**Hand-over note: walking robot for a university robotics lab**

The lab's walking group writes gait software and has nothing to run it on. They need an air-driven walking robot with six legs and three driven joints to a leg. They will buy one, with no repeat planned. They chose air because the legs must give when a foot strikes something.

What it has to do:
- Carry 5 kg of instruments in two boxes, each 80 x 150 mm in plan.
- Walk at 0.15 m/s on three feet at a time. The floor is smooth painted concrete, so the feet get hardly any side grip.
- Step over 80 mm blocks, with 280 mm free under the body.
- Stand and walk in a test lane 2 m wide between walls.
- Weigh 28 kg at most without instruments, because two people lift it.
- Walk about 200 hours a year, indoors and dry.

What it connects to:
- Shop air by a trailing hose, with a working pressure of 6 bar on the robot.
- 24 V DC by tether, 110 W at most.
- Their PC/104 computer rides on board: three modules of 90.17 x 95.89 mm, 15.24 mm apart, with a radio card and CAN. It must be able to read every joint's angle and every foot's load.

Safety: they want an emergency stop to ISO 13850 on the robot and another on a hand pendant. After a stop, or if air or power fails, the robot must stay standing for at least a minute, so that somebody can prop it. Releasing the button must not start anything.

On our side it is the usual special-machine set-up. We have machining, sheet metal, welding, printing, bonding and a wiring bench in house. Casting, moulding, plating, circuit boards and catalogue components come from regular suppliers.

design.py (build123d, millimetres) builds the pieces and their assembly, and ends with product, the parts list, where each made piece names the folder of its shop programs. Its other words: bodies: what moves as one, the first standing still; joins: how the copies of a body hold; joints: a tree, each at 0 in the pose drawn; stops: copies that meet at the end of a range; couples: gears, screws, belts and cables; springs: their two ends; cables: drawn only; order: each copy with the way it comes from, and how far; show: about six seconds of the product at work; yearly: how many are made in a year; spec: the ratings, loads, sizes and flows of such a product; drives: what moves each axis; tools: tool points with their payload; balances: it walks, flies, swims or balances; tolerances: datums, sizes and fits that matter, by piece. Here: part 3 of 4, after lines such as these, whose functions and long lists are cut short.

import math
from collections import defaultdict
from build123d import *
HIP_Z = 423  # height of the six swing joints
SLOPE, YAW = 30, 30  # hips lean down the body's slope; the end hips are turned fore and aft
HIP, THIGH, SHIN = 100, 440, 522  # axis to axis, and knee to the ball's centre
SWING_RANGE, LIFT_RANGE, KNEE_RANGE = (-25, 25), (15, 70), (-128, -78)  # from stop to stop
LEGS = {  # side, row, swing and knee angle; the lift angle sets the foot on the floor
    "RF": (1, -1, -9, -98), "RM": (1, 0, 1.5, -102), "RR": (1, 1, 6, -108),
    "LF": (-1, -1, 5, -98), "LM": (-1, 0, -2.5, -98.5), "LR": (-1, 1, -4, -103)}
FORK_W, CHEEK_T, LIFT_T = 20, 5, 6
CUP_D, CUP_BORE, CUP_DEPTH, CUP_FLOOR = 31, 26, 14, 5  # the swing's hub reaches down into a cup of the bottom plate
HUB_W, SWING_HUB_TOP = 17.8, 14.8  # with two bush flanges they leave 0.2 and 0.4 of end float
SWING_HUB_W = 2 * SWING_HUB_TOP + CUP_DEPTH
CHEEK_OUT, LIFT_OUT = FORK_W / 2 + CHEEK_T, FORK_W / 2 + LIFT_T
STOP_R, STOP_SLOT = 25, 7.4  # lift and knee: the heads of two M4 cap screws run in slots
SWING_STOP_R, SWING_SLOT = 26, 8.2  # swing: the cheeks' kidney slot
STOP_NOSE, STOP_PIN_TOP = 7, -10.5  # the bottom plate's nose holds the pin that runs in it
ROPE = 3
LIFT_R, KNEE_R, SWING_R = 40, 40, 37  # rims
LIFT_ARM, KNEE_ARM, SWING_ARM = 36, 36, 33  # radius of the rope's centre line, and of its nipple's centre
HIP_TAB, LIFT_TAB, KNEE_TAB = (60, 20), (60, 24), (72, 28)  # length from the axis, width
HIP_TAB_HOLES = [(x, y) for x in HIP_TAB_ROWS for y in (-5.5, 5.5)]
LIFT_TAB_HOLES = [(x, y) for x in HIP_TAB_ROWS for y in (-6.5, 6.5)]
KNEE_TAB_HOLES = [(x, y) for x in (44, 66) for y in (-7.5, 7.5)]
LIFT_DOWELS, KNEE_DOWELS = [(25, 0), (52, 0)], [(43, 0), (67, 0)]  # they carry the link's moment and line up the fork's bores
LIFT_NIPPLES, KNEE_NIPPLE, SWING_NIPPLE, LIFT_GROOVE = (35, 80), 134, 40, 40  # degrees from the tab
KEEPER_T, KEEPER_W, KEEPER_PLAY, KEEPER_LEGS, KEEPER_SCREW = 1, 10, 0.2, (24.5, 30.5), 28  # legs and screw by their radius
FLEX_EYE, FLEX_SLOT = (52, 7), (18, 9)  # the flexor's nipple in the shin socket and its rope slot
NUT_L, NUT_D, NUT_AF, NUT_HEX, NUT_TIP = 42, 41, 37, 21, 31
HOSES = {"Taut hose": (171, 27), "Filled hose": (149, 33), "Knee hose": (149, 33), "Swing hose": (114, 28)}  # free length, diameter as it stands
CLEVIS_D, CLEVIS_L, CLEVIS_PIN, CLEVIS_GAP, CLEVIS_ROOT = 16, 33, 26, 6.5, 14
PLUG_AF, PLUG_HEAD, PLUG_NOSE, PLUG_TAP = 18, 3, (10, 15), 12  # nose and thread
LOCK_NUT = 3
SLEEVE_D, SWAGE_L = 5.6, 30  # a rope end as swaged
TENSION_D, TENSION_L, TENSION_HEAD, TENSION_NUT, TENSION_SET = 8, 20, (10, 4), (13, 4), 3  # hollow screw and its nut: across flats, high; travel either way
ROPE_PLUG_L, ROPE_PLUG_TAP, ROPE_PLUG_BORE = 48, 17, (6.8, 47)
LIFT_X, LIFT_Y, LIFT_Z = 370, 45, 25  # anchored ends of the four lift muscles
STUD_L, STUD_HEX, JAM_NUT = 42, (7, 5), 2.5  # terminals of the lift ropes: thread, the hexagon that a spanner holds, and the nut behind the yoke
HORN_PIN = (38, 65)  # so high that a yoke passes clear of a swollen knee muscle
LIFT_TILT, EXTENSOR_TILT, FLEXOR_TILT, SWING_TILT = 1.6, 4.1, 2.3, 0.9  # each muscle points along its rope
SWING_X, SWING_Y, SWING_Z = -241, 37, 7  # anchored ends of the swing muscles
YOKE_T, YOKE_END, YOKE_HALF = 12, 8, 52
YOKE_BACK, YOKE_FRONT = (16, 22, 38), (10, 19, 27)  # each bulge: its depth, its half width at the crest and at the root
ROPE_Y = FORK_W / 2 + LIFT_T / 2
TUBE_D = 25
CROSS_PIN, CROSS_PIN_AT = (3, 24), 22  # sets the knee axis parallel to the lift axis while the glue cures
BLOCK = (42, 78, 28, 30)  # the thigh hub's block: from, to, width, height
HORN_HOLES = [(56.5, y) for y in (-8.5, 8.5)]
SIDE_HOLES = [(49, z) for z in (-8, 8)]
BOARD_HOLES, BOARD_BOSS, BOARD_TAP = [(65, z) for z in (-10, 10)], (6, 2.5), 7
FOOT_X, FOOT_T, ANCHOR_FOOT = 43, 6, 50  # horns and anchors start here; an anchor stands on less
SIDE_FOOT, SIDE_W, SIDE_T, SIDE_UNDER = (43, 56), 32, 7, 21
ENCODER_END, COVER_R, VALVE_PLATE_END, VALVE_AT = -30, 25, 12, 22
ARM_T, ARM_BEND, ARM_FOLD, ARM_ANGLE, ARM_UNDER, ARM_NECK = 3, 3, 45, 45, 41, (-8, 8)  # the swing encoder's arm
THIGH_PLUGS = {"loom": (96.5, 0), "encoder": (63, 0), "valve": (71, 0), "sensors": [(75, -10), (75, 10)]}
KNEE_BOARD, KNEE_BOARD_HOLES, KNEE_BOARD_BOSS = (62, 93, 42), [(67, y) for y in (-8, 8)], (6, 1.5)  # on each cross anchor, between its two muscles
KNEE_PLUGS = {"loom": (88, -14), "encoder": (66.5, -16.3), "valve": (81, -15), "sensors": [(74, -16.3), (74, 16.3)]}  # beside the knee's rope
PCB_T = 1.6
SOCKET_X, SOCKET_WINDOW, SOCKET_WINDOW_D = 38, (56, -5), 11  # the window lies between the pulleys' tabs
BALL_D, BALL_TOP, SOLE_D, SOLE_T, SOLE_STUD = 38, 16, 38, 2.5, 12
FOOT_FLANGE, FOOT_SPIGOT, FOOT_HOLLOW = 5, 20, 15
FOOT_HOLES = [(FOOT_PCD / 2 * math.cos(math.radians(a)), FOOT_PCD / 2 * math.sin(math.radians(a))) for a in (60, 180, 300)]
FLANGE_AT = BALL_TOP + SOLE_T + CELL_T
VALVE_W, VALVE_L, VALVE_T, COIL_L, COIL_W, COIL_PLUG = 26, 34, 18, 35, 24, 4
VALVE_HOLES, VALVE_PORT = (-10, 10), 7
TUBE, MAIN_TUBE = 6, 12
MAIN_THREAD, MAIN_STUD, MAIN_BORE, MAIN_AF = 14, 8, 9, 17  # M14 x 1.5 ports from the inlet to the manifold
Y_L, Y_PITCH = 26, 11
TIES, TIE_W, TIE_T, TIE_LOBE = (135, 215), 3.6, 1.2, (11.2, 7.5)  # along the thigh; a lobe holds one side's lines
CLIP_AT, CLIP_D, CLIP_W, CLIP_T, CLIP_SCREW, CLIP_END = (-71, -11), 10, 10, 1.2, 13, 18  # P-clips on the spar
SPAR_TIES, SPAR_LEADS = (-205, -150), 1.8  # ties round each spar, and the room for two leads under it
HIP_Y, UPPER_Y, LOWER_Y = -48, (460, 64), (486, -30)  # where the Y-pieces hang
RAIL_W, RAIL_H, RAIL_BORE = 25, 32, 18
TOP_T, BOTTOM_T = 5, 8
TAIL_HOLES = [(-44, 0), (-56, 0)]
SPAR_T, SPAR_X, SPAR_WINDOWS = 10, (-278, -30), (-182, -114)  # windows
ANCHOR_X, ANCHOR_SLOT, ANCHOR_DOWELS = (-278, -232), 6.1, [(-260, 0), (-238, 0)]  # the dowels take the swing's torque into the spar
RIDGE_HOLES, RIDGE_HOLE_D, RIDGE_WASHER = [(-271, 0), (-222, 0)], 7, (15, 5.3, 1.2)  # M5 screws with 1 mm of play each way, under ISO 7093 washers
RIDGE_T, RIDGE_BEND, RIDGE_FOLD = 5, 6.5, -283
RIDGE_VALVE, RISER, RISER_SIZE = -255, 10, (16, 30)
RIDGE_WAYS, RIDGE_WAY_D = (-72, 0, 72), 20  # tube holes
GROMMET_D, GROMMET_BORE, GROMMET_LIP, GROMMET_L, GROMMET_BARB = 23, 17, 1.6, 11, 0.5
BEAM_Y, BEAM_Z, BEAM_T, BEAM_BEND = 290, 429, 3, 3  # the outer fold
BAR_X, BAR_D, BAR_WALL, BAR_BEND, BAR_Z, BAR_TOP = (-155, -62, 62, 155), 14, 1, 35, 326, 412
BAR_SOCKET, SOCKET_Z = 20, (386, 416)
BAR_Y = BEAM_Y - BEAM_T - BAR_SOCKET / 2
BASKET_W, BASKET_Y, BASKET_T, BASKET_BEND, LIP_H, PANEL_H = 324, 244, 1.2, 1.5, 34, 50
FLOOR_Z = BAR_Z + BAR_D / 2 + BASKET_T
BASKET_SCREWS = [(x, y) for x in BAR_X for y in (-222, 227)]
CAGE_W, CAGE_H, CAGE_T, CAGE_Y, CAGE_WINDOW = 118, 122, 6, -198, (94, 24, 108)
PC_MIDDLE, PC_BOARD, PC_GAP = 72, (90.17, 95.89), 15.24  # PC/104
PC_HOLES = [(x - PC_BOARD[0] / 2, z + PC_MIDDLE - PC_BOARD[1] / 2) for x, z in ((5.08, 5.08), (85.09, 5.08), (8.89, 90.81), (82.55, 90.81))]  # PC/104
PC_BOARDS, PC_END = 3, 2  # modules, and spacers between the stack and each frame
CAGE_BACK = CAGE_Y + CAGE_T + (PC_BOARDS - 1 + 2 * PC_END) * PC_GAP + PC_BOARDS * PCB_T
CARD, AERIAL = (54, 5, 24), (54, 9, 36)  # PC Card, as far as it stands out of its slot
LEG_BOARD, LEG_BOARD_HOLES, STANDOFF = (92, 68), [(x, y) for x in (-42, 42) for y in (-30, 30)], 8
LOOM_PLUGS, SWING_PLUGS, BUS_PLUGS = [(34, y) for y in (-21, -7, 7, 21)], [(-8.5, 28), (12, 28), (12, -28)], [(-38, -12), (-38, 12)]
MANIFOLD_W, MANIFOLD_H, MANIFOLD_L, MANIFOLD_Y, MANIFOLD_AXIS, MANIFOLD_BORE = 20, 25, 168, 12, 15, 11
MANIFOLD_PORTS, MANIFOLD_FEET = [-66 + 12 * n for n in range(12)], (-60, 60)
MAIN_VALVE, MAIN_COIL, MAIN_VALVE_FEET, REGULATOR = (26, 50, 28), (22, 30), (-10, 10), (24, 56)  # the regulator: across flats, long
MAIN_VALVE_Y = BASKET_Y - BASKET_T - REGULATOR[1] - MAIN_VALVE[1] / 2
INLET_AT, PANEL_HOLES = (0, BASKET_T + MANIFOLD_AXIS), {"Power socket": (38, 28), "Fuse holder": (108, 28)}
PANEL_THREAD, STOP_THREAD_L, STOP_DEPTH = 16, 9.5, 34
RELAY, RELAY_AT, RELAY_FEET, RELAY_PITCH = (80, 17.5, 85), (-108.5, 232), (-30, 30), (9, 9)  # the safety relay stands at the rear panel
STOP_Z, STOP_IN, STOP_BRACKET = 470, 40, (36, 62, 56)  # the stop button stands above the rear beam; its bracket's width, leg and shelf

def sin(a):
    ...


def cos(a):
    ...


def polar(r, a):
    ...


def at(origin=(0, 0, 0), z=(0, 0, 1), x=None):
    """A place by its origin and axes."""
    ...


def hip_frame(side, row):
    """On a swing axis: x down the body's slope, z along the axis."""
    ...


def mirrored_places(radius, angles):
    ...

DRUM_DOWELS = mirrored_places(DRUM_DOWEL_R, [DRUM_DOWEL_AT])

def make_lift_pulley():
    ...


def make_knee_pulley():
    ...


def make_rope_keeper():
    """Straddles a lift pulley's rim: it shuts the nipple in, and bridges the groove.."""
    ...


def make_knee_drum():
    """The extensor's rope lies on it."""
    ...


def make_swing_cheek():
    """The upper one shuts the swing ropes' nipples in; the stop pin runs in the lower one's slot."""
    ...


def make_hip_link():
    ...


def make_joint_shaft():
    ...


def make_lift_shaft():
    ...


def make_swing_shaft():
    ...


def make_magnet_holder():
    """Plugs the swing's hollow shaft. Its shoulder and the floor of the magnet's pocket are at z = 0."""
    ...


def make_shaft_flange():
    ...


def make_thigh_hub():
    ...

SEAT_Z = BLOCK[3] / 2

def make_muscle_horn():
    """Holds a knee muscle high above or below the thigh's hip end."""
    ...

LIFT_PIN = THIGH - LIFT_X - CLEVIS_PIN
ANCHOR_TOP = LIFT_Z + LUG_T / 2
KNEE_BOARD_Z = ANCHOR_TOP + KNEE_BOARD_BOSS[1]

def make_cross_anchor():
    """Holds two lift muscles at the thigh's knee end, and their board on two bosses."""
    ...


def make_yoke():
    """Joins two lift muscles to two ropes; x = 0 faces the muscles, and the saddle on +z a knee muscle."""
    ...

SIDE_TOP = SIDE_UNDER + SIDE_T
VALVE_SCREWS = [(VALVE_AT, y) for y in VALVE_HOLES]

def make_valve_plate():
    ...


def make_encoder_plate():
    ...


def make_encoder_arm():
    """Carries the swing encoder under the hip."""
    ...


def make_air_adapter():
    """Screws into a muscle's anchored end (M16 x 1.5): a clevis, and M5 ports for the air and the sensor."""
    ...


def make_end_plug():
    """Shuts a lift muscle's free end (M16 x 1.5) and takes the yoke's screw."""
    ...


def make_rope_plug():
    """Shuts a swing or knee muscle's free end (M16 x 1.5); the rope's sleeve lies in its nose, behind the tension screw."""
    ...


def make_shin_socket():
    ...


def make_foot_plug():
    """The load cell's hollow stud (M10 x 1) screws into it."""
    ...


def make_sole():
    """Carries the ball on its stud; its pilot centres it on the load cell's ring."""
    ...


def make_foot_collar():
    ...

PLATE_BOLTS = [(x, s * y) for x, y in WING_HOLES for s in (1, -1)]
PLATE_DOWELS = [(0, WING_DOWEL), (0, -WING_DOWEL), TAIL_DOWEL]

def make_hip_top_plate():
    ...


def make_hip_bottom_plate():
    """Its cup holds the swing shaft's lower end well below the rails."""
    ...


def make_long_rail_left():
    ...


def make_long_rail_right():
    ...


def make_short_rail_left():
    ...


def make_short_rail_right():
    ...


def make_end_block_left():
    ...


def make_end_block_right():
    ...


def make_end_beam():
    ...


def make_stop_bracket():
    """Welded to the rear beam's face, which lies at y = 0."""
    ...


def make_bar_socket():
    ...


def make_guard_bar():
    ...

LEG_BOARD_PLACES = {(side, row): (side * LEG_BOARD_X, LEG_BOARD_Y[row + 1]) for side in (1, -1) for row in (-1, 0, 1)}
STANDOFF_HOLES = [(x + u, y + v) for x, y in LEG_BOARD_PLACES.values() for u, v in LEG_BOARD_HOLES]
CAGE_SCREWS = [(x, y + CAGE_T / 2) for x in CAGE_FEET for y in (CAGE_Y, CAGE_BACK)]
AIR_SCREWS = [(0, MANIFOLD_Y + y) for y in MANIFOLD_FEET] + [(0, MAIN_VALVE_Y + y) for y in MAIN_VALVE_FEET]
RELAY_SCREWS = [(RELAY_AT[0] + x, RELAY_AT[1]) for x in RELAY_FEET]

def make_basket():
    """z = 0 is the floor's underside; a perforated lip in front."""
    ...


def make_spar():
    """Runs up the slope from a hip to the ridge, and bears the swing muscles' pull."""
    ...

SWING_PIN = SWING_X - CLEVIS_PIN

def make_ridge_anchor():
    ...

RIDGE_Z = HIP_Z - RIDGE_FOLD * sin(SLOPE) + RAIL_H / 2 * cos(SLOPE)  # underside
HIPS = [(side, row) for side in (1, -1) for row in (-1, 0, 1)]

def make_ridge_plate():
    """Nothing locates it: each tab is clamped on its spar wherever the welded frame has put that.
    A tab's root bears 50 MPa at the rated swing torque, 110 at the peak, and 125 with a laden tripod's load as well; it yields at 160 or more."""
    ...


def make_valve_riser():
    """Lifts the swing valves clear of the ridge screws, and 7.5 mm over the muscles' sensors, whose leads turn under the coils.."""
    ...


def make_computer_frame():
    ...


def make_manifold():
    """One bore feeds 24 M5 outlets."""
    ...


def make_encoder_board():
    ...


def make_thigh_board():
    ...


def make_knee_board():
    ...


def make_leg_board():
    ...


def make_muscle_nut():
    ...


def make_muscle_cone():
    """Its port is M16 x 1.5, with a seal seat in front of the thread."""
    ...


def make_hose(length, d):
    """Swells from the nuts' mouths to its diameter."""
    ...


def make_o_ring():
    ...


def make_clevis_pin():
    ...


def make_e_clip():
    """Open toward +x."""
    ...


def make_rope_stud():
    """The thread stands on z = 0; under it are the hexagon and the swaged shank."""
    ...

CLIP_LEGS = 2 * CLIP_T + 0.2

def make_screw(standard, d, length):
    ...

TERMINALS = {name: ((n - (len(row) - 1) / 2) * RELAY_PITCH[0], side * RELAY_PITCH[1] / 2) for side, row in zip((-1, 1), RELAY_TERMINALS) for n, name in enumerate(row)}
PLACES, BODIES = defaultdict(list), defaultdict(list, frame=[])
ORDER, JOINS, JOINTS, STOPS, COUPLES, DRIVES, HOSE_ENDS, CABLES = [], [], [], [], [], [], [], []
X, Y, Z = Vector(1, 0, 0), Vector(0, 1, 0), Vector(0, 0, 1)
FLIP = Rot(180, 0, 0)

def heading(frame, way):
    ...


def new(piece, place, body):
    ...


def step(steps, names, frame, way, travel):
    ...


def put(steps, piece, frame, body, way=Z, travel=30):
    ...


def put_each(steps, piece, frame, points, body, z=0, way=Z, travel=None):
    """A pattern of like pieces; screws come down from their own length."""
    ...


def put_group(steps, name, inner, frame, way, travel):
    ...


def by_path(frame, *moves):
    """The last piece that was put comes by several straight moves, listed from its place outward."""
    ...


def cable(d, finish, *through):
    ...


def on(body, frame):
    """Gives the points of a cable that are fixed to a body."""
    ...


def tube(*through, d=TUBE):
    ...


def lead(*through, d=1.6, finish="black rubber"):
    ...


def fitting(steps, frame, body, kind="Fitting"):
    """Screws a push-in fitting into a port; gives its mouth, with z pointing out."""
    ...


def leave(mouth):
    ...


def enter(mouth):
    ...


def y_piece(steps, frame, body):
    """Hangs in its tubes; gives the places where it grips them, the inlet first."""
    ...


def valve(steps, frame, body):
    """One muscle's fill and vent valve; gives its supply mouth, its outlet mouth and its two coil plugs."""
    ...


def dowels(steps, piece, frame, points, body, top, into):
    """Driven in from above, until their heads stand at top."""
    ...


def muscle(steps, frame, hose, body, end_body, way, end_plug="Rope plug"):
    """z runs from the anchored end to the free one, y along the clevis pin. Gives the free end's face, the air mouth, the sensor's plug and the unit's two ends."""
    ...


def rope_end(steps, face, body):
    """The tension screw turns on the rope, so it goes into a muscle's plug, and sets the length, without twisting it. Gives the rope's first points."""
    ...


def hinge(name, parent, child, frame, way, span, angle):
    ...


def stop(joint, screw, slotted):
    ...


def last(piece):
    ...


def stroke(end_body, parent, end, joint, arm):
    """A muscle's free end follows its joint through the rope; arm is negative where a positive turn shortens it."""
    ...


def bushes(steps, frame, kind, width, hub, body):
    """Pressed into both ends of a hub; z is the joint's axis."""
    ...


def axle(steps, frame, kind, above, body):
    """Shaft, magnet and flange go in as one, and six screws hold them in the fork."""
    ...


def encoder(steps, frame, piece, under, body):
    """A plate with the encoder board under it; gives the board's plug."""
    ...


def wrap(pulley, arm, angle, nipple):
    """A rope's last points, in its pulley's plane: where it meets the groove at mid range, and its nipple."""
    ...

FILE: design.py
def lift_angle(swing, knee):
    """The thigh's angle at which the ball stands on the floor."""
    a, c, p, q = THIGH + SHIN * cos(knee), SHIN * sin(knee), -sin(SLOPE) * cos(swing), cos(SLOPE)
    u, v = p * a + q * c, q * a - p * c
    return math.degrees(math.atan2(v, u) - math.acos((BALL_D / 2 - HIP_Z - p * HIP) / math.hypot(u, v))) % 360


def weld_frame():
    """TIG-welded: the end beams with their blocks, sockets and guard bars, and the stop button's bracket."""
    bars = [put(ORDER, "Guard bar", Pos(x, 0, BAR_Z), "frame") for x in BAR_X]
    for row, turn in ((-1, Rot(0, 0, 0)), (1, Rot(0, 0, 180))):
        inner = []
        beam = put(inner, "End beam", turn * Pos(0, -BEAM_Y, BEAM_Z), "frame")
        for side in (1, -1):
            JOINS.append([put(inner, "End block " + HAND[side * row], hip_frame(side, row), "frame", (0, -side * row, 0)), beam, "weld"])
        for x, bar in zip(BAR_X, bars):
            socket = put(inner, "Bar socket", Pos(x, row * BAR_Y, SOCKET_Z[0]), "frame", -Z)
            JOINS.extend([[socket, beam, "weld"], [socket, bar, "weld"]])
        put_group(ORDER, f"end beam {row + 2}", inner, turn, Z, 40)
    JOINS.append([put(ORDER, "Stop bracket", Pos(0, BEAM_Y, STOP_Z), "frame"), beam, "weld"])


HAND = {1: "left", -1: "right"}


def bottom_plate(hip):
    """Goes up into its rails with the three dowels that locate the whole hip; gives its stop pin."""
    inner, half = [], RAIL_H / 2
    plate = put(inner, "Hip bottom plate", hip * Pos(0, 0, -half - BOTTOM_T), "frame")
    dowels(inner, "Long dowel", hip, PLATE_DOWELS, "frame", half + TOP_T, plate)
    pin, = dowels(inner, "Stop pin", hip, [(SWING_STOP_R, 0)], "frame", STOP_PIN_TOP, plate)
    put_group(ORDER, plate.lower() + " with dowels", inner, hip, -Z, 40)
    by_path(hip, (-Z, 40), (X, 120))
    return pin


def side_rail(side, row):
    """Goes down on an end hip's dowel."""
    inner = []
    long = put(inner, "Long rail " + HAND[side * row], hip_frame(side, 0), "frame")
    short = put(inner, "Short rail " + HAND[-side * row], hip_frame(side, row), "frame", (0, side * row, 0))
    JOINS.append([long, short, "weld"])
    put_group(ORDER, f"side rail {long.lower()}", inner, hip_frame(side, row), Z, 60)

def fit_belly():
    """Gives the manifold's outlets on each side, front to rear."""
    floor, under = Pos(0, 0, FLOOR_Z), Pos(0, 0, FLOOR_Z - BASKET_T) * FLIP
    from_below = lambda points: [(x, -y) for x, y in points]
    inner = []
    basket = put(inner, "Basket", floor * Pos(0, 0, -BASKET_T), "frame")
    JOINS.extend([name, basket, "press"] for name in put_each(inner, "Standoff", floor, STANDOFF_HOLES, "frame", -BASKET_T, -Z, 10))
    put_group(ORDER, "basket", inner, floor, Z, 130)
    by_path(floor, (Z, 70), (-Y, 15), (Z, 70))  # in under the stop button's bracket
    put_each(ORDER, "Basket screw", floor, BASKET_SCREWS, "frame")
    for hip in HIPS:
        put(ORDER, "Leg board", leg_board(*hip), "frame")
        put_each(ORDER, "Board screw", leg_board(*hip), LEG_BOARD_HOLES, "frame", PCB_T)

    inner, back = [], at((0, CAGE_BACK, FLOOR_Z), (0, -1, 0))
    put(inner, "Computer frame", back * Pos(0, 0, -CAGE_T), "frame")
    levels = [n * PC_GAP + min(max(n + 1 - PC_END, 0), PC_BOARDS) * PCB_T for n in range(PC_BOARDS - 1 + 2 * PC_END)]
    slot = back * Pos(0, 108, levels[PC_END] + 7) * Rot(-90, 0, 0)
    for n, z in enumerate(levels):
        if 0 <= n - PC_END < PC_BOARDS:
            radio = [new("Radio card", slot, "frame"), new("Radio aerial", slot * Pos(0, 0, CARD[2]), "frame")] if n == PC_END else []
            step(inner, [new("Computer module", back * Pos(0, 0, z - PCB_T), "frame"), *radio], back, Z, 20)
        put_each(inner, "Stack spacer", back, PC_HOLES, "frame", z, travel=12)
    put_each(inner, "Stack nut", back * Pos(0, 0, -CAGE_T) * FLIP, from_below(PC_HOLES), "frame", travel=6)
    front = at((0, CAGE_Y + CAGE_T, FLOOR_Z), (0, -1, 0))
    put(inner, "Computer frame", front, "frame")
    put_each(inner, "Frame screw", front, PC_HOLES, "frame", CAGE_T)
    put_group(ORDER, "computer", inner, floor, Z, 150)
    put_each(ORDER, "Flange screw", under, from_below(CAGE_SCREWS), "frame")

    inner, block = [], floor * Pos(0, MANIFOLD_Y)
    put(inner, "Manifold", block, "frame")
    put(inner, "Relief valve", block * at((0, -MANIFOLD_L / 2, MANIFOLD_AXIS), (0, -1, 0)), "frame")
    feed = fitting(inner, block * at((0, MANIFOLD_L / 2, MANIFOLD_AXIS), (0, 1, 0)), "frame", "Main fitting")
    outlets = {side: [fitting(inner, block * at((side * MANIFOLD_W / 2, y, MANIFOLD_AXIS), (side, 0, 0), (0, 0, 1)), "frame") for y in MANIFOLD_PORTS] for side in (1, -1)}
    put_group(ORDER, "manifold", inner, floor, Z, 60)
    inner, block, (width, length, _) = [], floor * Pos(0, MAIN_VALVE_Y), MAIN_VALVE
    put(inner, "Main valve", block, "frame")
    put(inner, "Silencer", block * at((width / 2, 0, MANIFOLD_AXIS), (1, 0, 0)), "frame")
    put(inner, "Regulator", block * at((0, length / 2, MANIFOLD_AXIS), (0, 1, 0)), "frame")
    valve_out = fitting(inner, block * at((0, -length / 2, MANIFOLD_AXIS), (0, -1, 0)), "frame", "Main fitting")

    panel, rear = {}, lambda x, z: at((x, BASKET_Y, FLOOR_Z - BASKET_T + z), (0, 1, 0))
    for piece, place in PANEL_HOLES.items():
        face, depth = rear(*place), PANEL_PARTS[piece][2]
        put(ORDER, piece, face, "frame", travel=depth + 2)
        put(ORDER, "Panel nut", face * Pos(0, 0, -BASKET_T) * FLIP, "frame", travel=depth + 1)
        panel[piece] = on("frame", face * Pos(0, 0, -depth) * FLIP)
    put_group(ORDER, "main valve", inner, floor, Z, 60)
    by_path(floor, (Z, 60), (-Y, 30), (Z, 90))  # in under the stop button's bracket
    put(ORDER, "Air inlet", rear(*INLET_AT), "frame", travel=MAIN_STUD + 2)
    put(ORDER, "Safety relay", floor * Pos(*RELAY_AT), "frame", travel=60)
    put_each(ORDER, "Floor screw", under, from_below(AIR_SCREWS + RELAY_SCREWS), "frame")
    shelf = Pos(0, BEAM_Y - STOP_IN, STOP_Z)
    put(ORDER, "Stop button", shelf, "frame", travel=STOP_THREAD_L + 2)
    put(ORDER, "Panel nut", shelf * Pos(0, 0, -BEAM_T) * FLIP, "frame", travel=STOP_THREAD_L)
    put(ORDER, "Stop contacts", shelf, "frame")
    by_path(shelf, (-Z, 8), (-Y, 40), (Z, 60))
    panel["Stop button"] = on("frame", shelf * Pos(0, 0, -STOP_DEPTH) * FLIP)
    tube(leave(valve_out), enter(feed), d=MAIN_TUBE)
    wire_belly(panel)
    return outlets


PANEL_PARTS = {"Power socket": (18, 9, 14), "Fuse holder": (16, 12, 22)}  # head, its height, depth behind


def leg_board(side, row):
    return Pos(*LEG_BOARD_PLACES[side, row], FLOOR_Z - BASKET_T + STANDOFF) * Rot(0, 0, 0 if side > 0 else 180)


def plug(frame, p, body="frame", high=6.5):
    return on(body, frame * Pos(*p, high))


def wire_belly(panel):
    here, top = on("frame", Pos(0, 0, FLOOR_Z)), RELAY[2]
    power = lambda *through, finish="red plastic": lead(*through, d=2.4, finish=finish)
    signal = lambda *through: lead(*through, finish="blue plastic")
    pin = lambda piece, x, y=0, way=1: panel[piece]((x, y, 0), Z * way)
    computer = lambda x, way, z=75: here((x, CAGE_BACK - PC_END * PC_GAP, z), Y * way)
    relay = lambda name, way=1: plug(Pos(*RELAY_AT, FLOOR_Z), TERMINALS[name], high=top)((0, 0, 0), Z * way)
    over = lambda x, y, high, way: here((x, y, top + high), X * way)  # the wires cross above the relay
    supply, ground, *loops = [polar(4.5, a) for a in range(0, 360, 45)]  # the socket's pins: two stop loops and the reset button's pair follow the supply
    fused, tab = pin("Fuse holder", 3), lambda side, row, way=1: pin("Stop button", side * 4.4, row * 6.65, way)
    coil = lambda x, way: here((x, MAIN_VALVE_Y, MAIN_VALVE[2] + MAIN_COIL[1]), Z * way)
    power(pin("Power socket", *supply), here((72, 205, 45), X), pin("Fuse holder", -3, way=-1))
    power(fused, here((45, 120, 85), -Y), here((24, -40, 100), -Y), computer(20, -1))
    power(pin("Power socket", *ground), here((26, 120, 75), -Y), here((12, -40, 95), -Y), computer(12, -1), finish="black rubber")
    power(fused, here((70, 192, 72), (-1, 0, 0.3)), over(-70, 208, 22, -1), over(-122, 218, 26, -1), relay(13, -1))
    for a, b in ((13, "A1"), (13, 23), (23, 33), (33, 41)):  # bridges
        (_, start, _), (_, end, _) = relay(a), relay(b)
        power(relay(a), ["frame", [(start[0] + end[0]) / 2, (start[1] + end[1]) / 2, start[2] + math.dist(start, end) / 2 + 1], heading(Pos(), Vector(*end) - Vector(*start))], relay(b, -1))
    lead(pin("Power socket", *ground), here((24, 208, 58), (-1, 0, 0.8)), over(-60, 222, 30, -1), over(-116, 236, 32, -1), relay("A2", -1))
    for n, name in enumerate(("S11", "S21", "S33", "S34")):
        signal(pin("Power socket", *loops[(0, 2, 4, 5)[n]]), here((22, 214 + 2 * n, 52), (-1, 0.2, 0.8)), over(-58, 228 + 2 * n, 24 - 3 * n, -1), relay(name, -1))
    for side, back, name in ((1, loops[1], "S12"), (-1, loops[3], "S22")):
        signal(pin("Power socket", *back), here((34 + side * 2, 216, 52), (-0.3, 0.3, 1)), here((16 + side * 2, 240, 74), (-0.8, 0.4, 0.4)), tab(side, -1, -1))
        signal(tab(side, 1), here((-22, 256 + side, 84), -X), over(-62, 246 + side, 26 + 2 * side, -1), relay(name, -1))
    lead(relay(34), over(-70, 212, 15, 1), here((-20, 176, 84), (1, -1, -0.7)), coil(-4, -1), finish="red plastic")
    signal(coil(4, 1), here((4, 120, 84), -Y), here((4, -40, 92), -Y), computer(4, -1))
    signal(relay(42), over(-56, 214, 10, 1), here((-8, 120, 88), -Y), here((-4, -40, 92), -Y), computer(-4, -1))
    for side, contact in ((1, 14), (-1, 24)):
        chain = [plug(leg_board(side, row), p, high=14) for row in (1, 0, -1) for p in (BUS_PLUGS[::-1] if side > 0 else BUS_PLUGS)]
        power(relay(contact), over(-90, 206 + side * 4, 16, 1), *[here((10, 200, 76), (1, 0, -0.3))] * (side > 0), enter(chain[0]))
        lead(fused, here((80, 196 + side * 2, 62), (-1, 0, 0.4)), *[here((-30, 196, 62), -X)] * (side < 0), enter(chain[0]), finish="red plastic")
        power(pin("Power socket", *ground), here((50 if side > 0 else -20, 206, 56), (side, 0, 0)), enter(chain[0]), finish="black rubber")
        for a, b in zip(chain[1::2], chain[2::2]):
            lead(leave(a), enter(b), d=4)
        lead(leave(chain[-1]), here((side * 45, -20, 90), -Y), computer(side * 32, -1), d=4)
    for side in (1, -1):  # ribbon cables from module to module
        ribbon = lambda y: (side * PC_BOARD[0] / 2, y, 112)
        lead(here(ribbon(CAGE_BACK - PC_END * PC_GAP - 1), X * side), here((side * 54, (CAGE_Y + CAGE_T + CAGE_BACK) / 2, 128), -Y), here(ribbon(CAGE_Y + CAGE_T + PC_END * PC_GAP + 1), -X * side),
             d=3, finish="light grey plastic")


def lift_face(link, side):
    """Where a lift pulley lies on the hip link; x runs along its tab."""
    return link * at((HIP, side * FORK_W / 2, 0), (0, side, 0), (-1, 0, 0))


def fit_hip(leg, hip, swing, stop_pin):
    """The hip link between its plates, the spar with the two swing muscles, and the swing axle."""
    body, half, link = leg + " hip", RAIL_H / 2, hip * Rot(0, 0, swing)
    hinge(leg + " swing", "frame", body, hip, Z, SWING_RANGE, swing)
    inner = []
    block = put(inner, "Hip link", link, body)
    bushes(inner, link * Pos(0, 0, -CUP_DEPTH / 2), "Swing bush", SWING_HUB_W, block, body)
    stop(leg + " swing", stop_pin, put(inner, "Swing cheek", link * FLIP * Pos(0, 0, FORK_W / 2), body))
    put_each(inner, "Cheek screw", link * FLIP, HIP_TAB_HOLES[:2], body, CHEEK_OUT)
    dowels(inner, "Dowel", lift_face(link, 1), LIFT_DOWELS, body, CHEEK_T, block)
    for side in (1, -1):
        put(inner, "Lift pulley", lift_face(link, side), body)
        put_each(inner, "Cheek screw", lift_face(link, side), LIFT_TAB_HOLES, body, LIFT_T)
    put_group(ORDER, body, inner, hip, Z, 70)

    inner, muscles = [], []
    spar = put(inner, "Spar", hip, "frame")
    put(inner, "Ridge anchor", hip * Pos(0, 0, SWING_Z), "frame", -X, 50)
    dowels(inner, "Anchor dowel", hip, ANCHOR_DOWELS, "frame", half - 0.5, spar)
    clips = [hip * at((CLIP_AT[0], side * SPAR_T / 2, CLIP_AT[1] - CLIP_SCREW), (0, side, 0), (0, 0, 1)) for side in (1, -1)]
    for clip in clips:
        put(inner, "P-clip", clip, "frame")
    for piece, clip in zip(("Clip screw", "Clip nut"), clips):
        put(inner, piece, clip * Pos(CLIP_SCREW, 0, CLIP_LEGS), "frame")
    for x in SPAR_TIES:
        inner.append({"put": [new("Spar tie", hip * at((x, 0, 0), (1, 0, 0)), "frame")], "in_place": "tied"})
        JOINS.append([last("Spar tie"), spar, "tie"])
    for side, name in ((1, "a"), (-1, "b")):
        end_body, line = f"{leg} swing muscle {name}", hip * Pos(SWING_PIN, side * SWING_Y, SWING_Z) * Rot(0, 0, -side * SWING_TILT)
        end, air, sensor, unit = muscle(inner, line * at((CLEVIS_PIN, 0, 0), (1, 0, 0), (0, -1, 0)), "Swing hose", "frame", end_body, Z)
        stroke(end_body, "frame", end, leg + " swing", -side * SWING_ARM)
        cable(ROPE, "steel", *rope_end(inner, end, end_body), *wrap(on(body, link * Pos(0, 0, SWING_Z)), SWING_ARM, side * 72, side * SWING_NIPPLE))
        muscles.append((side, air, sensor))
    DRIVES.append({"joint": leg + " swing", "by": unit, **RATINGS["swing"]})
    put_group(ORDER, leg + " spar", inner, hip, Z, 70)

    put_each(ORDER, "Nipple", link, mirrored_places(SWING_ARM, [SWING_NIPPLE]), body, SWING_Z, travel=15)
    put(ORDER, "Swing cheek", link * Pos(0, 0, FORK_W / 2), body)
    put_each(ORDER, "Cheek screw", link, HIP_TAB_HOLES, body, CHEEK_OUT)
    put(ORDER, "Hip top plate", hip * Pos(0, 0, half), "frame")
    axle(ORDER, hip, "Swing shaft", half + TOP_T, "frame")
    put_each(ORDER, "Wing screw", hip, PLATE_BOLTS, "frame", half + TOP_T)
    put_each(ORDER, "Tail screw", hip, TAIL_HOLES, "frame", half + TOP_T)
    swing_encoder = encoder(ORDER, link * FLIP, "Encoder arm", ARM_UNDER, body)
    put_each(ORDER, "Arm screw", link * FLIP, HIP_TAB_HOLES[2:], body, CHEEK_OUT + ARM_T)
    return muscles, swing_encoder, last("Lift pulley")


# At 6 bar a muscle pulls 1700 N at its nominal length and nothing when a quarter shorter; where it is stretched, the controller lowers the pressure to keep to 1700 N, the peak.
# Lift, two muscles on 36 mm: 103 N m in the stance (51 degrees), 91 at 45 degrees, 82 at 40, 32 at the 15 degree stop.
# Swing, on 33 mm: 38 N m in the middle, 23 at the end of a 14 degree stride, 12 at the stop. Knee, on 36 mm: 44 N m in the stance, 22 at the open stop.
# The ratings hold over the walking range: swing within 12 degrees of the middle, lift from 45 degrees up, knee from -89 down. The lift's peak is that of the stance.
RATINGS = {"swing": {"rated": 25, "peak": 55, "speed": 100}, "lift": {"rated": 90, "peak": 103, "speed": 100}, "knee": {"rated": 32, "peak": 60, "speed": 100}}


def fit_ridge_valves(side, row, muscles, swing_encoder, outlets):
    hip, pcb = hip_frame(side, row), leg_board(side, row)
    slope, here = on("frame", hip), on("frame", Pos())
    seat = hip * Pos(RIDGE_VALVE, 0, RAIL_H / 2 + RIDGE_T)
    put(ORDER, "Valve riser", seat, "frame")
    for n, (way, air, sensor) in enumerate(muscles):
        supply, outlet, coils = valve(ORDER, seat * Pos(0, 0, RISER + n * VALVE_T) * Rot(0, 0, 180), "frame")
        hole = (side * 3.1, RIDGE_WAYS[row + 1] + way * 3.1)
        tube(leave(outlets[2 + n]), here((side * 46, leave(outlets[2 + n])[1][1], FLOOR_Z + 45), Z), here((*hole, RIDGE_Z - 30), Z), here((*hole, RIDGE_Z + RIDGE_T + GROMMET_LIP), Z), enter(supply))
        tube(leave(outlet), slope((-205, way * 12.5, 10), -Z), slope((-226, way * 26, -36), (-1, way * 0.6, 0)), enter(air))
        down = lambda y: [slope((-215, y, -62), (1, 0, -0.7))] + [here((side * 60, -20, FLOOR_Z + 105), (side * 0.3, 1, -0.8))] * (row < 0)
        for end, coil in zip((-1, 1), coils):
            _, (_, y, z), _ = leave(coil)
            between = lambda x, across, high, way: here((side * x, math.copysign(across, y), high), way)
            if abs(y) < RIDGE_WAYS[2]:  # down between two legs' anchors
                past = [between(72, 58.5, z + 2, -X * side)] * abs(row) + [between(56, 56, z + 1, -X * side), between(38, 52, z - 16, -Z), between(38, 52, 520, -Z)]
            else:
                past = [slope((-254, end * 60, 14), -Z), slope((-250, end * 52, -34), (0.4, -end, -1))]
            lead(leave(coil), *past, *down(end * 6), enter(plug(pcb, SWING_PLUGS[0])))
        tied = [slope((x, way * 2, -(RAIL_H + SPAR_LEADS) / 2), X) for x in SPAR_TIES]
        lead(leave(sensor), slope((-247.5, way * 31.5, 29), (0, -way, 0)), slope((-238, way * 20, 27), (1, -way * 0.6, -0.2)), slope((-224, way * 14.5, 16), (0.4, -way * 0.2, -1)),
             slope((-220, way * 9, -4), -Z), slope((-215, way * 6.5, -17), (0.7, -way * 0.5, -0.5)),
             *tied, slope((-132, way * 2, -40), -Z), *down(0)[1:], enter(plug(pcb, SWING_PLUGS[1])))
    put_each(ORDER, "Stack screw", seat, [(0, y) for y in VALVE_HOLES], "frame", RISER + 2 * VALVE_T)
    lead(leave(swing_encoder), slope((-46, 0, -70), (-1, 0, -0.3)), enter(plug(pcb, SWING_PLUGS[2])), d=3)


def fit_thigh_end(end, body):
    """The valves' plates on both sides of a thigh hub, one with the encoder; gives each side's frame, and the encoder's plug."""
    sides = {}
    for side in (1, -1):
        sides[side] = face = end * at((0, 0, 0), (0, side, 0))
        if side > 0:
            put(ORDER, "Valve plate", face, body, travel=40)
        else:
            angle = encoder(ORDER, face, "Encoder plate", SIDE_UNDER, body)
        by_path(face, (Z, 8), (-X, 22), (Z, 40))  # in past the clevis pins
        put_each(ORDER, "Side screw", face, SIDE_HOLES, body, SIDE_TOP)
    return sides, angle


def thigh_board(face):
    return face * Pos(0, 0, BLOCK[2] / 2 + BOARD_BOSS[1])


def thigh_valve(face, body, turn):
    """Gives its supply, its outlet, and its coils' plugs at the face's -y and +y."""
    supply, outlet, coils = valve(ORDER, face * Pos(VALVE_AT, 0, SIDE_TOP) * Rot(0, 0, turn), body)
    put_each(ORDER, "Valve screw", face, VALVE_SCREWS, body, SIDE_TOP + VALVE_T)
    return supply, outlet, dict(zip((-1, 1) if turn else (1, -1), coils))


def build_thigh(leg, link, thigh, knee_end):
    """Spar, hubs, anchors and the six muscles; gives the muscles' ends, mouths and sensors."""
    body, steps, hubs = leg + " thigh", [], []
    for end in (thigh, knee_end):
        inner = []
        hubs.append(put(inner, "Thigh hub", end, body))
        bushes(inner, end * at((0, 0, 0), (0, 1, 0)), "Joint bush", HUB_W, hubs[-1], body)
        for face in (end, end * FLIP):
            put(inner, "Muscle horn" if end is thigh else "Cross anchor", face, body)
            put_each(inner, *(("Horn screw", face, HORN_HOLES, body, SEAT_Z + FOOT_T) if end is thigh else ("Anchor screw", face, HORN_HOLES, body, ANCHOR_TOP)))
        for side in (1, -1) if end is thigh else ():
            pcb = thigh_board(end * at((0, 0, 0), (0, side, 0)))
            put(inner, "Thigh board", pcb, body)
            put_each(inner, "Board screw", pcb, BOARD_HOLES, body, PCB_T)
        put_group(steps, hubs[-1].lower() + " with anchors", inner, end, -X, 45)
        if end is thigh:
            spar = put(steps, "Thigh tube", thigh * at((BLOCK[1], 0, 0), (1, 0, 0)), body, travel=45)
    for end, hub in zip((thigh, knee_end), hubs):
        pin, = put_each(steps, "Cross pin", end, [(BLOCK[1] + CROSS_PIN_AT, 0)], body, -CROSS_PIN[1] / 2, travel=TUBE_D + 2)
        JOINS.extend([[spar, hub, "glue"], [pin, hub, "press"]])
    for x in TIES:
        steps.append({"put": [new("Cable tie", thigh * at((x, 0, 0), (1, 0, 0)), body)], "in_place": "tied"})
        JOINS.append([last("Cable tie"), spar, "tie"])

    lifters, knees = {}, {}
    for up, name, hose in ((1, "raising", "Taut hose"), (-1, "bearing", "Filled hose")):
        end_body = f"{leg} {name} muscles"
        line = thigh * Pos(THIGH - LIFT_PIN, 0, up * LIFT_Z) * Rot(0, up * LIFT_TILT, 0) * Pos(-CLEVIS_PIN, 0, 0)
        for side in (1, -1):
            lifters[up, side] = muscle(steps, line * at((0, side * LIFT_Y, 0), (-1, 0, 0), (0, -up, 0)), hose, body, end_body, (-side * up, 0, 0), "End plug")
        yoke = line * Pos(-HOSES[hose][0] - 2 * NUT_L - PLUG_HEAD - LOCK_NUT, 0, 0)
        # A rope to each pulley; the two nuts on its stud set and lock its length, while a spanner holds the stud's hexagon.
        inner, bar, ropes = [], yoke * at((0, 0, 0), (1, 0, 0)), [(-ROPE_Y, 0), (ROPE_Y, 0)]
        root = -YOKE_BACK[0] - JAM_NUT - TENSION_SET
        put_each(inner, "Rope stud", bar, ropes, end_body, root, travel=STUD_L)
        put_each(inner, "Jam nut", bar, ropes, end_body, root + TENSION_SET, travel=STUD_L)
        put(inner, "Yoke", yoke * Rot(90 - 90 * up, 0, 0), end_body, X, STUD_L)
        put_each(inner, "Stud nut", bar, ropes, end_body, YOKE_FRONT[0], travel=12)
        put_group(steps, f"{leg} {name} yoke", inner, yoke, Z * up, 35)
        put_each(steps, "Yoke screw", yoke * at((-YOKE_END, 0, 0), (-1, 0, 0)), [(-LIFT_Y, 0), (LIFT_Y, 0)], end_body)
        stroke(end_body, body, lifters[up, 1][0], leg + " lift", -up * LIFT_ARM)
        nipple = 180 - LIFT_NIPPLES[0] if up > 0 else LIFT_NIPPLES[1] - 180
        for y, _ in ropes:
            pulley = on(leg + " hip", link * at((HIP, y, 0), (0, -1, 0)))
            cable(ROPE, "steel", on(end_body, bar)((y, 0, root - STUD_HEX[1] - SWAGE_L), -Z), on(body, thigh)((LIFT_R / 2, y, up * LIFT_ARM), -X),
                  *wrap(pulley, LIFT_ARM, sum(LIFT_RANGE) / 2 + up * 95, nipple))
    DRIVES.append({"joint": leg + " lift", "by": lifters[-1, 1][3], **RATINGS["lift"]})
    for up, name, hose, tilt, arm in ((1, "stretching", "Knee hose", EXTENSOR_TILT, -KNEE_ARM), (-1, "bending", "Taut hose", FLEXOR_TILT, FLEX_ARM)):
        frame = thigh * Rot(90 - 90 * up, 0, 0) * Pos(HORN_PIN[0], 0, HORN_PIN[1]) * Rot(0, tilt, 0) * at((CLEVIS_PIN, 0, 0), (1, 0, 0), (0, 0, -1))
        knees[up] = muscle(steps, frame, hose, body, f"{leg} {name} muscle", -X)
        stroke(f"{leg} {name} muscle", body, knees[up][0], leg + " knee", arm)
    DRIVES.append({"joint": leg + " knee", "by": knees[1][3], **RATINGS["knee"]})
    put_group(ORDER, body, steps, thigh, X, 70)
    return lifters, knees


FLEX_ARM = 47  # the flexor's lever grows from 34 to 52 as the knee opens; its mean is taken


def build_shin(leg, thigh, shin):
    body, steps, drum_steps, foot_steps = leg + " shin", [], [], []
    faces = {side: shin * at((0, side * FORK_W / 2, 0), (0, side, 0)) for side in (1, -1)}
    middle = shin * at((0, 0, 0), (0, -1, 0))
    socket = put(steps, "Shin socket", shin, body)
    for face in faces.values():
        dowels(steps, "Short dowel", face, KNEE_DOWELS, body, CHEEK_T, socket)
    put(steps, "Long nipple", shin * at((FLEX_EYE[0], 0, -FLEX_EYE[1]), (0, 1, 0)), body)
    drum = put(drum_steps, "Knee drum", middle, body)
    dowels(drum_steps, "Dowel", middle, DRUM_DOWELS, body, CHEEK_OUT, drum)
    put(drum_steps, "Long nipple", middle * Pos(*polar(KNEE_ARM, KNEE_NIPPLE)), body)
    for side, face in faces.items():
        put(steps, "Knee pulley", face, body)
        put_each(steps, "Cheek screw", face, KNEE_TAB_HOLES, body, CHEEK_T)
        if side > 0:
            put_group(steps, drum.lower() + " with dowels", drum_steps, middle, Z, 30)
    shank = put(steps, "Shin tube", shin * at((KNEE_TAB[0], 0, 0), (1, 0, 0)), body, travel=45)
    foot = shin * at((SHIN, 0, 0), (-1, 0, 0), (0, 0, 1))
    collar = put(steps, "Foot collar", foot * Pos(0, 0, FLANGE_AT + FOOT_FLANGE), body, -Z)
    foot_plug = put(foot_steps, "Foot plug", foot * Pos(0, 0, FLANGE_AT), body)
    # The foot's whole load, side load and moment too, passes from the cell's ring to its hub; no screw bridges the cell.
    put(foot_steps, "Load cell", foot * Pos(0, 0, BALL_TOP + SOLE_T), body, -Z)
    put(foot_steps, "Sole", foot * Pos(0, 0, BALL_TOP), body, -Z)
    put_each(foot_steps, "Sole screw", foot * Pos(0, 0, BALL_TOP) * FLIP, FOOT_HOLES, body)
    put(foot_steps, "Ball foot", foot, body, -Z)
    put_group(steps, leg + " foot", foot_steps, foot, -Z, 30)
    JOINS.extend([[socket, shank, "glue"], [foot_plug, shank, "glue"], [collar, shank, "glue"]])
    put_group(ORDER, body, steps, thigh, X, 70)


def hook_lift_ropes(leg, link):
    """Each nipple goes into its seat sideways, and a keeper is screwed over it."""
    for side in (1, -1):
        for up, angle in zip((1, -1), LIFT_NIPPLES):
            seat = lift_face(link, side) * Rot(0, 0, up * side * angle)
            put(ORDER, "Nipple", seat * Pos(LIFT_ARM, 0, LIFT_T / 2), leg + " hip", travel=8)
            put(ORDER, "Rope keeper", seat, leg + " hip", X, 18)
            put_each(ORDER, "Keeper screw", seat, [(KEEPER_SCREW, 0)], leg + " hip", LIFT_T + KEEPER_T)


BUNDLE = [(0, 2), (-2, -2.4), (2, -2.4)]  # the tube and the two looms in a clip

def fit_leg(leg, hip, swing, knee, lift_pulley, pcb, outlets):
    body, link, lift = leg + " thigh", hip * Rot(0, 0, swing), lift_angle(swing, knee)
    thigh = link * Pos(HIP, 0, 0) * Rot(0, -lift, 0)
    knee_end, shin = thigh * Pos(THIGH, 0, 0) * Rot(0, 180, 0), thigh * Pos(THIGH, 0, 0) * Rot(0, -knee, 0)
    hinge(leg + " lift", leg + " hip", body, thigh, -Y, LIFT_RANGE, lift)
    hinge(leg + " knee", body, leg + " shin", shin, -Y, KNEE_RANGE, knee)
    lifters, knees = build_thigh(leg, link, thigh, knee_end)
    axle(ORDER, link * at((HIP, 0, 0), (0, 1, 0)), "Lift shaft", LIFT_OUT, leg + " hip")
    hook_lift_ropes(leg, link)
    build_shin(leg, thigh, shin)
    axle(ORDER, shin * at((0, 0, 0), (0, 1, 0)), "Joint shaft", CHEEK_OUT, leg + " shin")
    for joint, end, pulley in (("lift", thigh, lift_pulley), ("knee", knee_end, last("Knee pulley"))):
        for side in (1, -1):
            put(ORDER, "Stop screw", end * at((STOP_R, side * HUB_W / 2, 0), (0, side, 0)), body, travel=15)
        stop(f"{leg} {joint}", last("Stop screw"), pulley)
    (hip_faces, lift_encoder), (knee_faces, knee_encoder) = fit_thigh_end(thigh, body), fit_thigh_end(knee_end, body)
    # A knee board lies open between each pair of lift muscles, and serves that pair and its valve; its -y is that valve's side.
    middles = {1: knee_end * FLIP, -1: knee_end}
    boards = {side: middle * Pos(0, 0, KNEE_BOARD_Z) for side, middle in middles.items()}
    for knee_board in boards.values():
        put(ORDER, "Knee board", knee_board, body)
        put_each(ORDER, "Board screw", knee_board, KNEE_BOARD_HOLES, body, PCB_T)

    # The extensor's rope lies on the drum between the knee pulleys; the flexor's pulls at the shin socket. Both come with the shin.
    along, below, slope, here = on(body, thigh), on(leg + " shin", shin), on("frame", hip), on("frame", Pos())
    for up, name, hooked in ((1, "stretching", wrap(on(leg + " shin", shin * at((0, 0, 0), (0, -1, 0))), KNEE_ARM, 88 - sum(KNEE_RANGE) / 2, KNEE_NIPPLE)),
                             (-1, "bending", [below((FLEX_EYE[0], 0, -FLEX_EYE[1]), Z)])):
        cable(ROPE, "steel", *rope_end(ORDER, knees[up][0], f"{leg} {name} muscle"), *hooked)
        by_path(knees[up][0], (Z, ROPE_PLUG_BORE[1]), (-X, 60))

    outward = math.copysign(1, hip.position.X)
    for n, side in enumerate((1, -1)):
        near, far, middle = on(body, hip_faces[side]), on(body, knee_faces[side]), on(body, middles[side])
        hip_socket = lambda p: enter(plug(thigh_board(hip_faces[side]), p, body))
        knee_socket = lambda p: enter(plug(boards[side], p, body))
        hip_supply, hip_outlet, hip_coils = thigh_valve(hip_faces[side], body, 180)
        knee_supply, knee_outlet, knee_coils = thigh_valve(knee_faces[side], body, 0)
        for end, coil in hip_coils.items():  # their leads drop to the board behind the yokes' travel
            lead(leave(coil), near((42, end * 57, 29), (0.8, -end, -0.3)), near((58, end * 26, 25), (0.3, -end, 0.1)), near((66, end * 9, 32), (0.5, -end, 0.1)), hip_socket(THIGH_PLUGS["valve"]))
        lead(leave(knee_coils[1]), middle((48, -27, 66), (1, 0.3, -0.15)), knee_socket(KNEE_PLUGS["valve"]))
        lead(leave(knee_coils[-1]), middle((46, -28, -60), (1, 0, 0.5)), middle((64, -28.5, -30), Z), middle((65, -28.5, 34), Z), middle((73, -22, 50), (1, 0.8, 0)), knee_socket(KNEE_PLUGS["valve"]))
        # Air and two looms go through the spar's clip, sag under the hip, and are tied to the thigh's tube.
        inlet, first, second = y_piece(ORDER, hip_faces[side] * at((HIP_Y, -VALVE_PORT, SIDE_TOP + (VALVE_T + Y_PITCH) / 2), (1, 0, 0), (0, 0, 1)), body)

        def sag(k):
            u, v = BUNDLE[k]
            y, z = side * (SPAR_T / 2 + CLIP_T + CLIP_D / 2 + u), CLIP_AT[1] - CLIP_SCREW + v
            return [slope((CLIP_AT[0] - 30 - v, y, z - 30 - v), Z), slope((CLIP_AT[0], y, z), X),
                    slope((-26, side * (20 + 5 * k), -56), (1, side * 0.2, -0.9)), slope((42, side * (30 + 5 * k), -84), (1, 0, 0.3))]

        tied = lambda across, out, count=2: [near((x, across, out), X) for x in TIES[:count]]
        port = leave(outlets[n])[1][1]
        tube(leave(outlets[n]), here((outward * 62, port, FLOOR_Z + 48), Vector(*sag(0)[0][1]) - Vector(outward * 40, port, FLOOR_Z + 48)), *sag(0), enter(inlet))
        tube(leave(first), enter(hip_supply))
        tube(leave(second), near((VALVE_AT, -3, 53), X), near((85, -2, 38), (1, 0, -0.55)), *tied(0, 15.6), far((100, 0, 30), (-1, 0, 0.15)), enter(knee_supply))
        for k, rest in ((1, [*tied(-5.2, 13.6, 1), near((TIES[0] + 18, -5, 29), Z), near((TIES[0] - 12, -5, 46), -X), hip_socket(THIGH_PLUGS["loom"])]),
                        (2, [*tied(5.2, 13.6), middle((150, -15, 5), -X), middle((118, -21, 22), (-0.5, -0.1, 1)), middle((110, -23, 42), (-0.3, 0, 1)), middle((98, -19, 52), (-1, 0.5, 0)), knee_socket(KNEE_PLUGS["loom"])])):
            lead(leave(plug(pcb, LOOM_PLUGS[2 * n + k - 1])), *sag(k), near((HIP_Y, 5 * k - 2, 49), X), near((VALVE_AT, 5 * k - 2, 52), X), near((85, 17 * k - 26, 36), (1, 0, -0.55)), *rest, d=4)
        # The hip's valves work the knee muscles, the knee's valves the lift muscles.
        tube(leave(hip_outlet), along((68, side * 43, side * 22), Z * side), along((60, side * 47, side * 55), (-0.3, -side * 0.6, side * 0.6)), enter(knees[side][1]))
        lead(leave(knees[-side][2]), along((66, side * 30, -side * 36), Z * side), hip_socket(THIGH_PLUGS["sensors"][1]))
        for way, p in zip((-1, 1), KNEE_PLUGS["sensors"]):
            lead(leave(lifters[side, -way * side][2]), middle((65, way * 38.5, 2), (0.2, -way, 0)), middle((67.5, way * 31, 10), Z), middle((67.5, way * 30, 38), Z), middle((71, way * 23, 46), (0.5, -way, 0)), knee_socket(p))
        to_knee_board = [middle((VALVE_AT, -50, 15), (1, 0, 0.6)), middle((42, -49, 42), (0.4, 0.5, 1)), middle((55, -28, 51), (0.6, 1, 0)), knee_socket(KNEE_PLUGS["encoder"])]
        if side > 0:
            lead(below((SHIN - FLANGE_AT, 0, 0), -X), below((SOCKET_X, 0, 0), -X), below((30, 0, 20), Z), below((24, 13, 37), (-0.3, 1, 0)), below((10, 36, 26), (-0.6, 0.8, -0.6)), *to_knee_board, d=2)
            inlet, *pair = y_piece(ORDER, thigh * at((UPPER_Y[0], 0, UPPER_Y[1]), (-1, 0, 0)), body)
            tube(leave(knee_outlet), along((483, 26, 32), (0, -0.45, 1)), enter(inlet))
            for way, mouth in zip((-1, 1), pair):
                tube(leave(mouth), along((397, way * 28, 72), (-1, way, -0.1)), enter(lifters[1, way][1]))
        else:
            lead(leave(lift_encoder), near((VALVE_AT, -15, 50), X), hip_socket(THIGH_PLUGS["encoder"]), d=3)
            lead(leave(knee_encoder), *to_knee_board, d=3)
            inlet, *pair = y_piece(ORDER, thigh * at((LOWER_Y[0], 0, LOWER_Y[1]), (0, 0, -1), (0, 1, 0)), body)
            tube(leave(knee_outlet), along((477, -28, -3), (0.7, 0.6, -0.3)), enter(inlet))
            for way, mouth in zip((-1, 1), pair):
                tube(leave(mouth), along((456, way * 21, -86), (-1, way * 0.2, -0.25)), along((410, way * 32, -85), (-1, way * 0.3, 0.35)), enter(lifters[-1, way][1]))


SCREWS = {  # standard, thread, length, finish; those in metal go in with medium thread locker
    "Cheek screw": ("ISO10642", 3, 12, "blackened steel"), "Arm screw": ("ISO10642", 3, 16, "blackened steel"), "Ridge screw": ("ISO4762", 5, 30, "blackened steel"),
    "Side screw": ("ISO10642", 4, 25, "blackened steel"), "Tail screw": ("ISO10642", 4, 45, "blackened steel"),
    "Flange screw": ("ISO7380", 3, 8, "stainless steel"), "Board screw": ("ISO7380", 3, 6, "stainless steel"), "Floor screw": ("ISO7380", 4, 6, "stainless steel"),
    "Shaft screw": ("ISO4762", 5, 12, "blackened steel"), "Wing screw": ("ISO4762", 5, 45, "blackened steel"), "Horn screw": ("ISO4762", 5, 16, "stainless steel"),
    "Anchor screw": ("ISO4762", 5, 25, "stainless steel"), "Yoke screw": ("ISO4762", 6, 20, "blackened steel"), "Valve screw": ("ISO4762", 3, 25, "blackened steel"),
    "Stack screw": ("ISO4762", 3, 55, "blackened steel"), "Frame screw": ("ISO4762", 3, 12, "blackened steel"), "Sole screw": ("ISO4762", 2, 5, "stainless steel"),
    "Stop screw": ("ISO4762", 4, 8, "blackened steel"), "Clip screw": ("ISO7380", 4, 22, "stainless steel"), "Encoder screw": ("ISO7380", 3, 5, "stainless steel"),
    "Keeper screw": ("ISO7380", 3, 6, "stainless steel"), "Cover screw": ("ISO7380", 3, 10, "stainless steel"), "Basket screw": ("TAPPING", 3.5, 9.5, "stainless steel")}


def assemble():
    weld_frame()
    outlets, stop_pins = fit_belly(), {}
    for side in (1, -1):
        for row in (-1, 1):
            stop_pins[side, row] = bottom_plate(hip_frame(side, row))
            side_rail(side, row)
        stop_pins[side, 0] = bottom_plate(hip_frame(side, 0))
    share = {leg: outlets[side][4 * row + 4:4 * row + 8] for leg, (side, row, *_) in LEGS.items()}
    hips = {leg: fit_hip(leg, hip_frame(side, row), swing, stop_pins[side, row]) for leg, (side, row, swing, _) in LEGS.items()}
    put(ORDER, "Ridge plate", Pos(0, 0, RIDGE_Z), "frame")
    # The ridge screws are class 10.9, all started and then tightened to 8 N m; a gap of over 0.2 under a tab is shimmed first.
    for hip in HIPS:
        seat = hip_frame(*hip) * Pos(0, 0, RAIL_H / 2 + RIDGE_T)
        put_each(ORDER, "Ridge washer", seat, RIDGE_HOLES, "frame", travel=10)
        put_each(ORDER, "Ridge screw", seat, RIDGE_HOLES, "frame", RIDGE_WASHER[2])
    JOINS.extend([name, last("Ridge plate"), "snap"] for name in put_each(ORDER, "Grommet", Pos(0, 0, RIDGE_Z + RIDGE_T), [(0, y) for y in RIDGE_WAYS], "frame", travel=GROMMET_L + 1))
    for leg, (side, row, *_) in LEGS.items():
        fit_ridge_valves(side, row, *hips[leg][:2], share[leg])
    for leg, (side, row, swing, knee) in LEGS.items():
        fit_leg(leg, hip_frame(side, row), swing, knee, hips[leg][2], leg_board(side, row), share[leg])


assemble()


def copies(piece, shape):
    return [place * shape for place in PLACES[piece]]


def screws(piece):
    return copies(piece, make_screw(*SCREWS[piece][:3]))


if __name__ == "__main__":
    assembly = Compound(children=[
        *copies("Lift pulley", make_lift_pulley()),  # Lift pulley
        *copies("Knee pulley", make_knee_pulley()),  # Knee pulley
        *copies("Knee drum", make_knee_drum()),  # Knee drum
        *copies("Rope keeper", make_rope_keeper()),  # Rope keeper
        *copies("Hip link", make_hip_link()),  # Hip link
        *copies("Thigh hub", make_thigh_hub()),  # Thigh hub
        *copies("Muscle horn", make_muscle_horn()),  # Muscle horn
        *copies("Cross anchor", make_cross_anchor()),  # Cross anchor
        *copies("Shin socket", make_shin_socket()),  # Shin socket
        *copies("Ridge anchor", make_ridge_anchor()),  # Ridge anchor
        *copies("Hip top plate", make_hip_top_plate()),  # Hip top plate
        *copies("Hip bottom plate", make_hip_bottom_plate()),  # Hip bottom plate
        *copies("Spar", make_spar()),  # Spar
        *copies("Sole", make_sole()),  # Sole
        *copies("Yoke", make_yoke()),  # Yoke
        *copies("Swing cheek", make_swing_cheek()),  # Swing cheek
        *copies("Air adapter", make_air_adapter()),  # Air adapter
        *copies("End plug", make_end_plug()),  # End plug
        *copies("Rope plug", make_rope_plug()),  # Rope plug
        *copies("Foot plug", make_foot_plug()),  # Foot plug
        *copies("Manifold", make_manifold()),  # Manifold
        *copies("Long rail left", make_long_rail_left()),  # Long rail left
        *copies("Long rail right", make_long_rail_right()),  # Long rail right
        *copies("Short rail left", make_short_rail_left()),  # Short rail left
        *copies("Short rail right", make_short_rail_right()),  # Short rail right
        *copies("End block left", make_end_block_left()),  # End block left
        *copies("End block right", make_end_block_right()),  # End block right
        *copies("Bar socket", make_bar_socket()),  # Bar socket
        *copies("Magnet holder", make_magnet_holder()),  # Magnet holder
        *copies("Foot collar", make_foot_collar()),  # Foot collar
        *copies("Guard bar", make_guard_bar()),  # Guard bar
        *copies("End beam", make_end_beam()),  # End beam
        *copies("Stop bracket", make_stop_bracket()),  # Stop bracket
        *copies("Basket", make_basket()),  # Basket
        *copies("Ridge plate", make_ridge_plate()),  # Ridge plate
        *copies("Encoder arm", make_encoder_arm()),  # Encoder arm
        *copies("Joint shaft", make_joint_shaft()),  # Joint shaft
        *copies("Lift shaft", make_lift_shaft()),  # Lift shaft
        *copies("Swing shaft", make_swing_shaft()),  # Swing shaft
        *copies("Shaft flange", make_shaft_flange()),  # Shaft flange
        *copies("Encoder plate", make_encoder_plate()),  # Encoder plate
        *copies("Valve plate", make_valve_plate()),  # Valve plate
        *copies("Valve riser", make_valve_riser()),  # Valve riser
        *copies("Computer frame", make_computer_frame()),  # Computer frame
        *copies("Encoder board", make_encoder_board()),  # Encoder board
        *copies("Thigh board", make_thigh_board()),  # Thigh board
        *copies("Knee board", make_knee_board()),  # Knee board
        *copies("Leg board", make_leg_board()),  # Leg board
        *copies("Muscle nut", make_muscle_nut()),  # Muscle nut
        *copies("Muscle cone", make_muscle_cone()),  # Muscle cone
        *copies("Taut hose", make_hose(*HOSES["Taut hose"])),  # Taut hose
        *copies("Filled hose", make_hose(*HOSES["Filled hose"])),  # Filled hose
        *copies("Knee hose", make_hose(*HOSES["Knee hose"])),  # Knee hose
        *copies("Swing hose", make_hose(*HOSES["Swing hose"])),  # Swing hose
        *copies("O-ring", make_o_ring()),  # O-ring
        *copies("Clevis pin", make_clevis_pin()),  # Clevis pin
        *copies("Pin clip", make_e_clip()),  # Pin clip
        *copies("Rope stud", make_rope_stud()),  # Rope stud
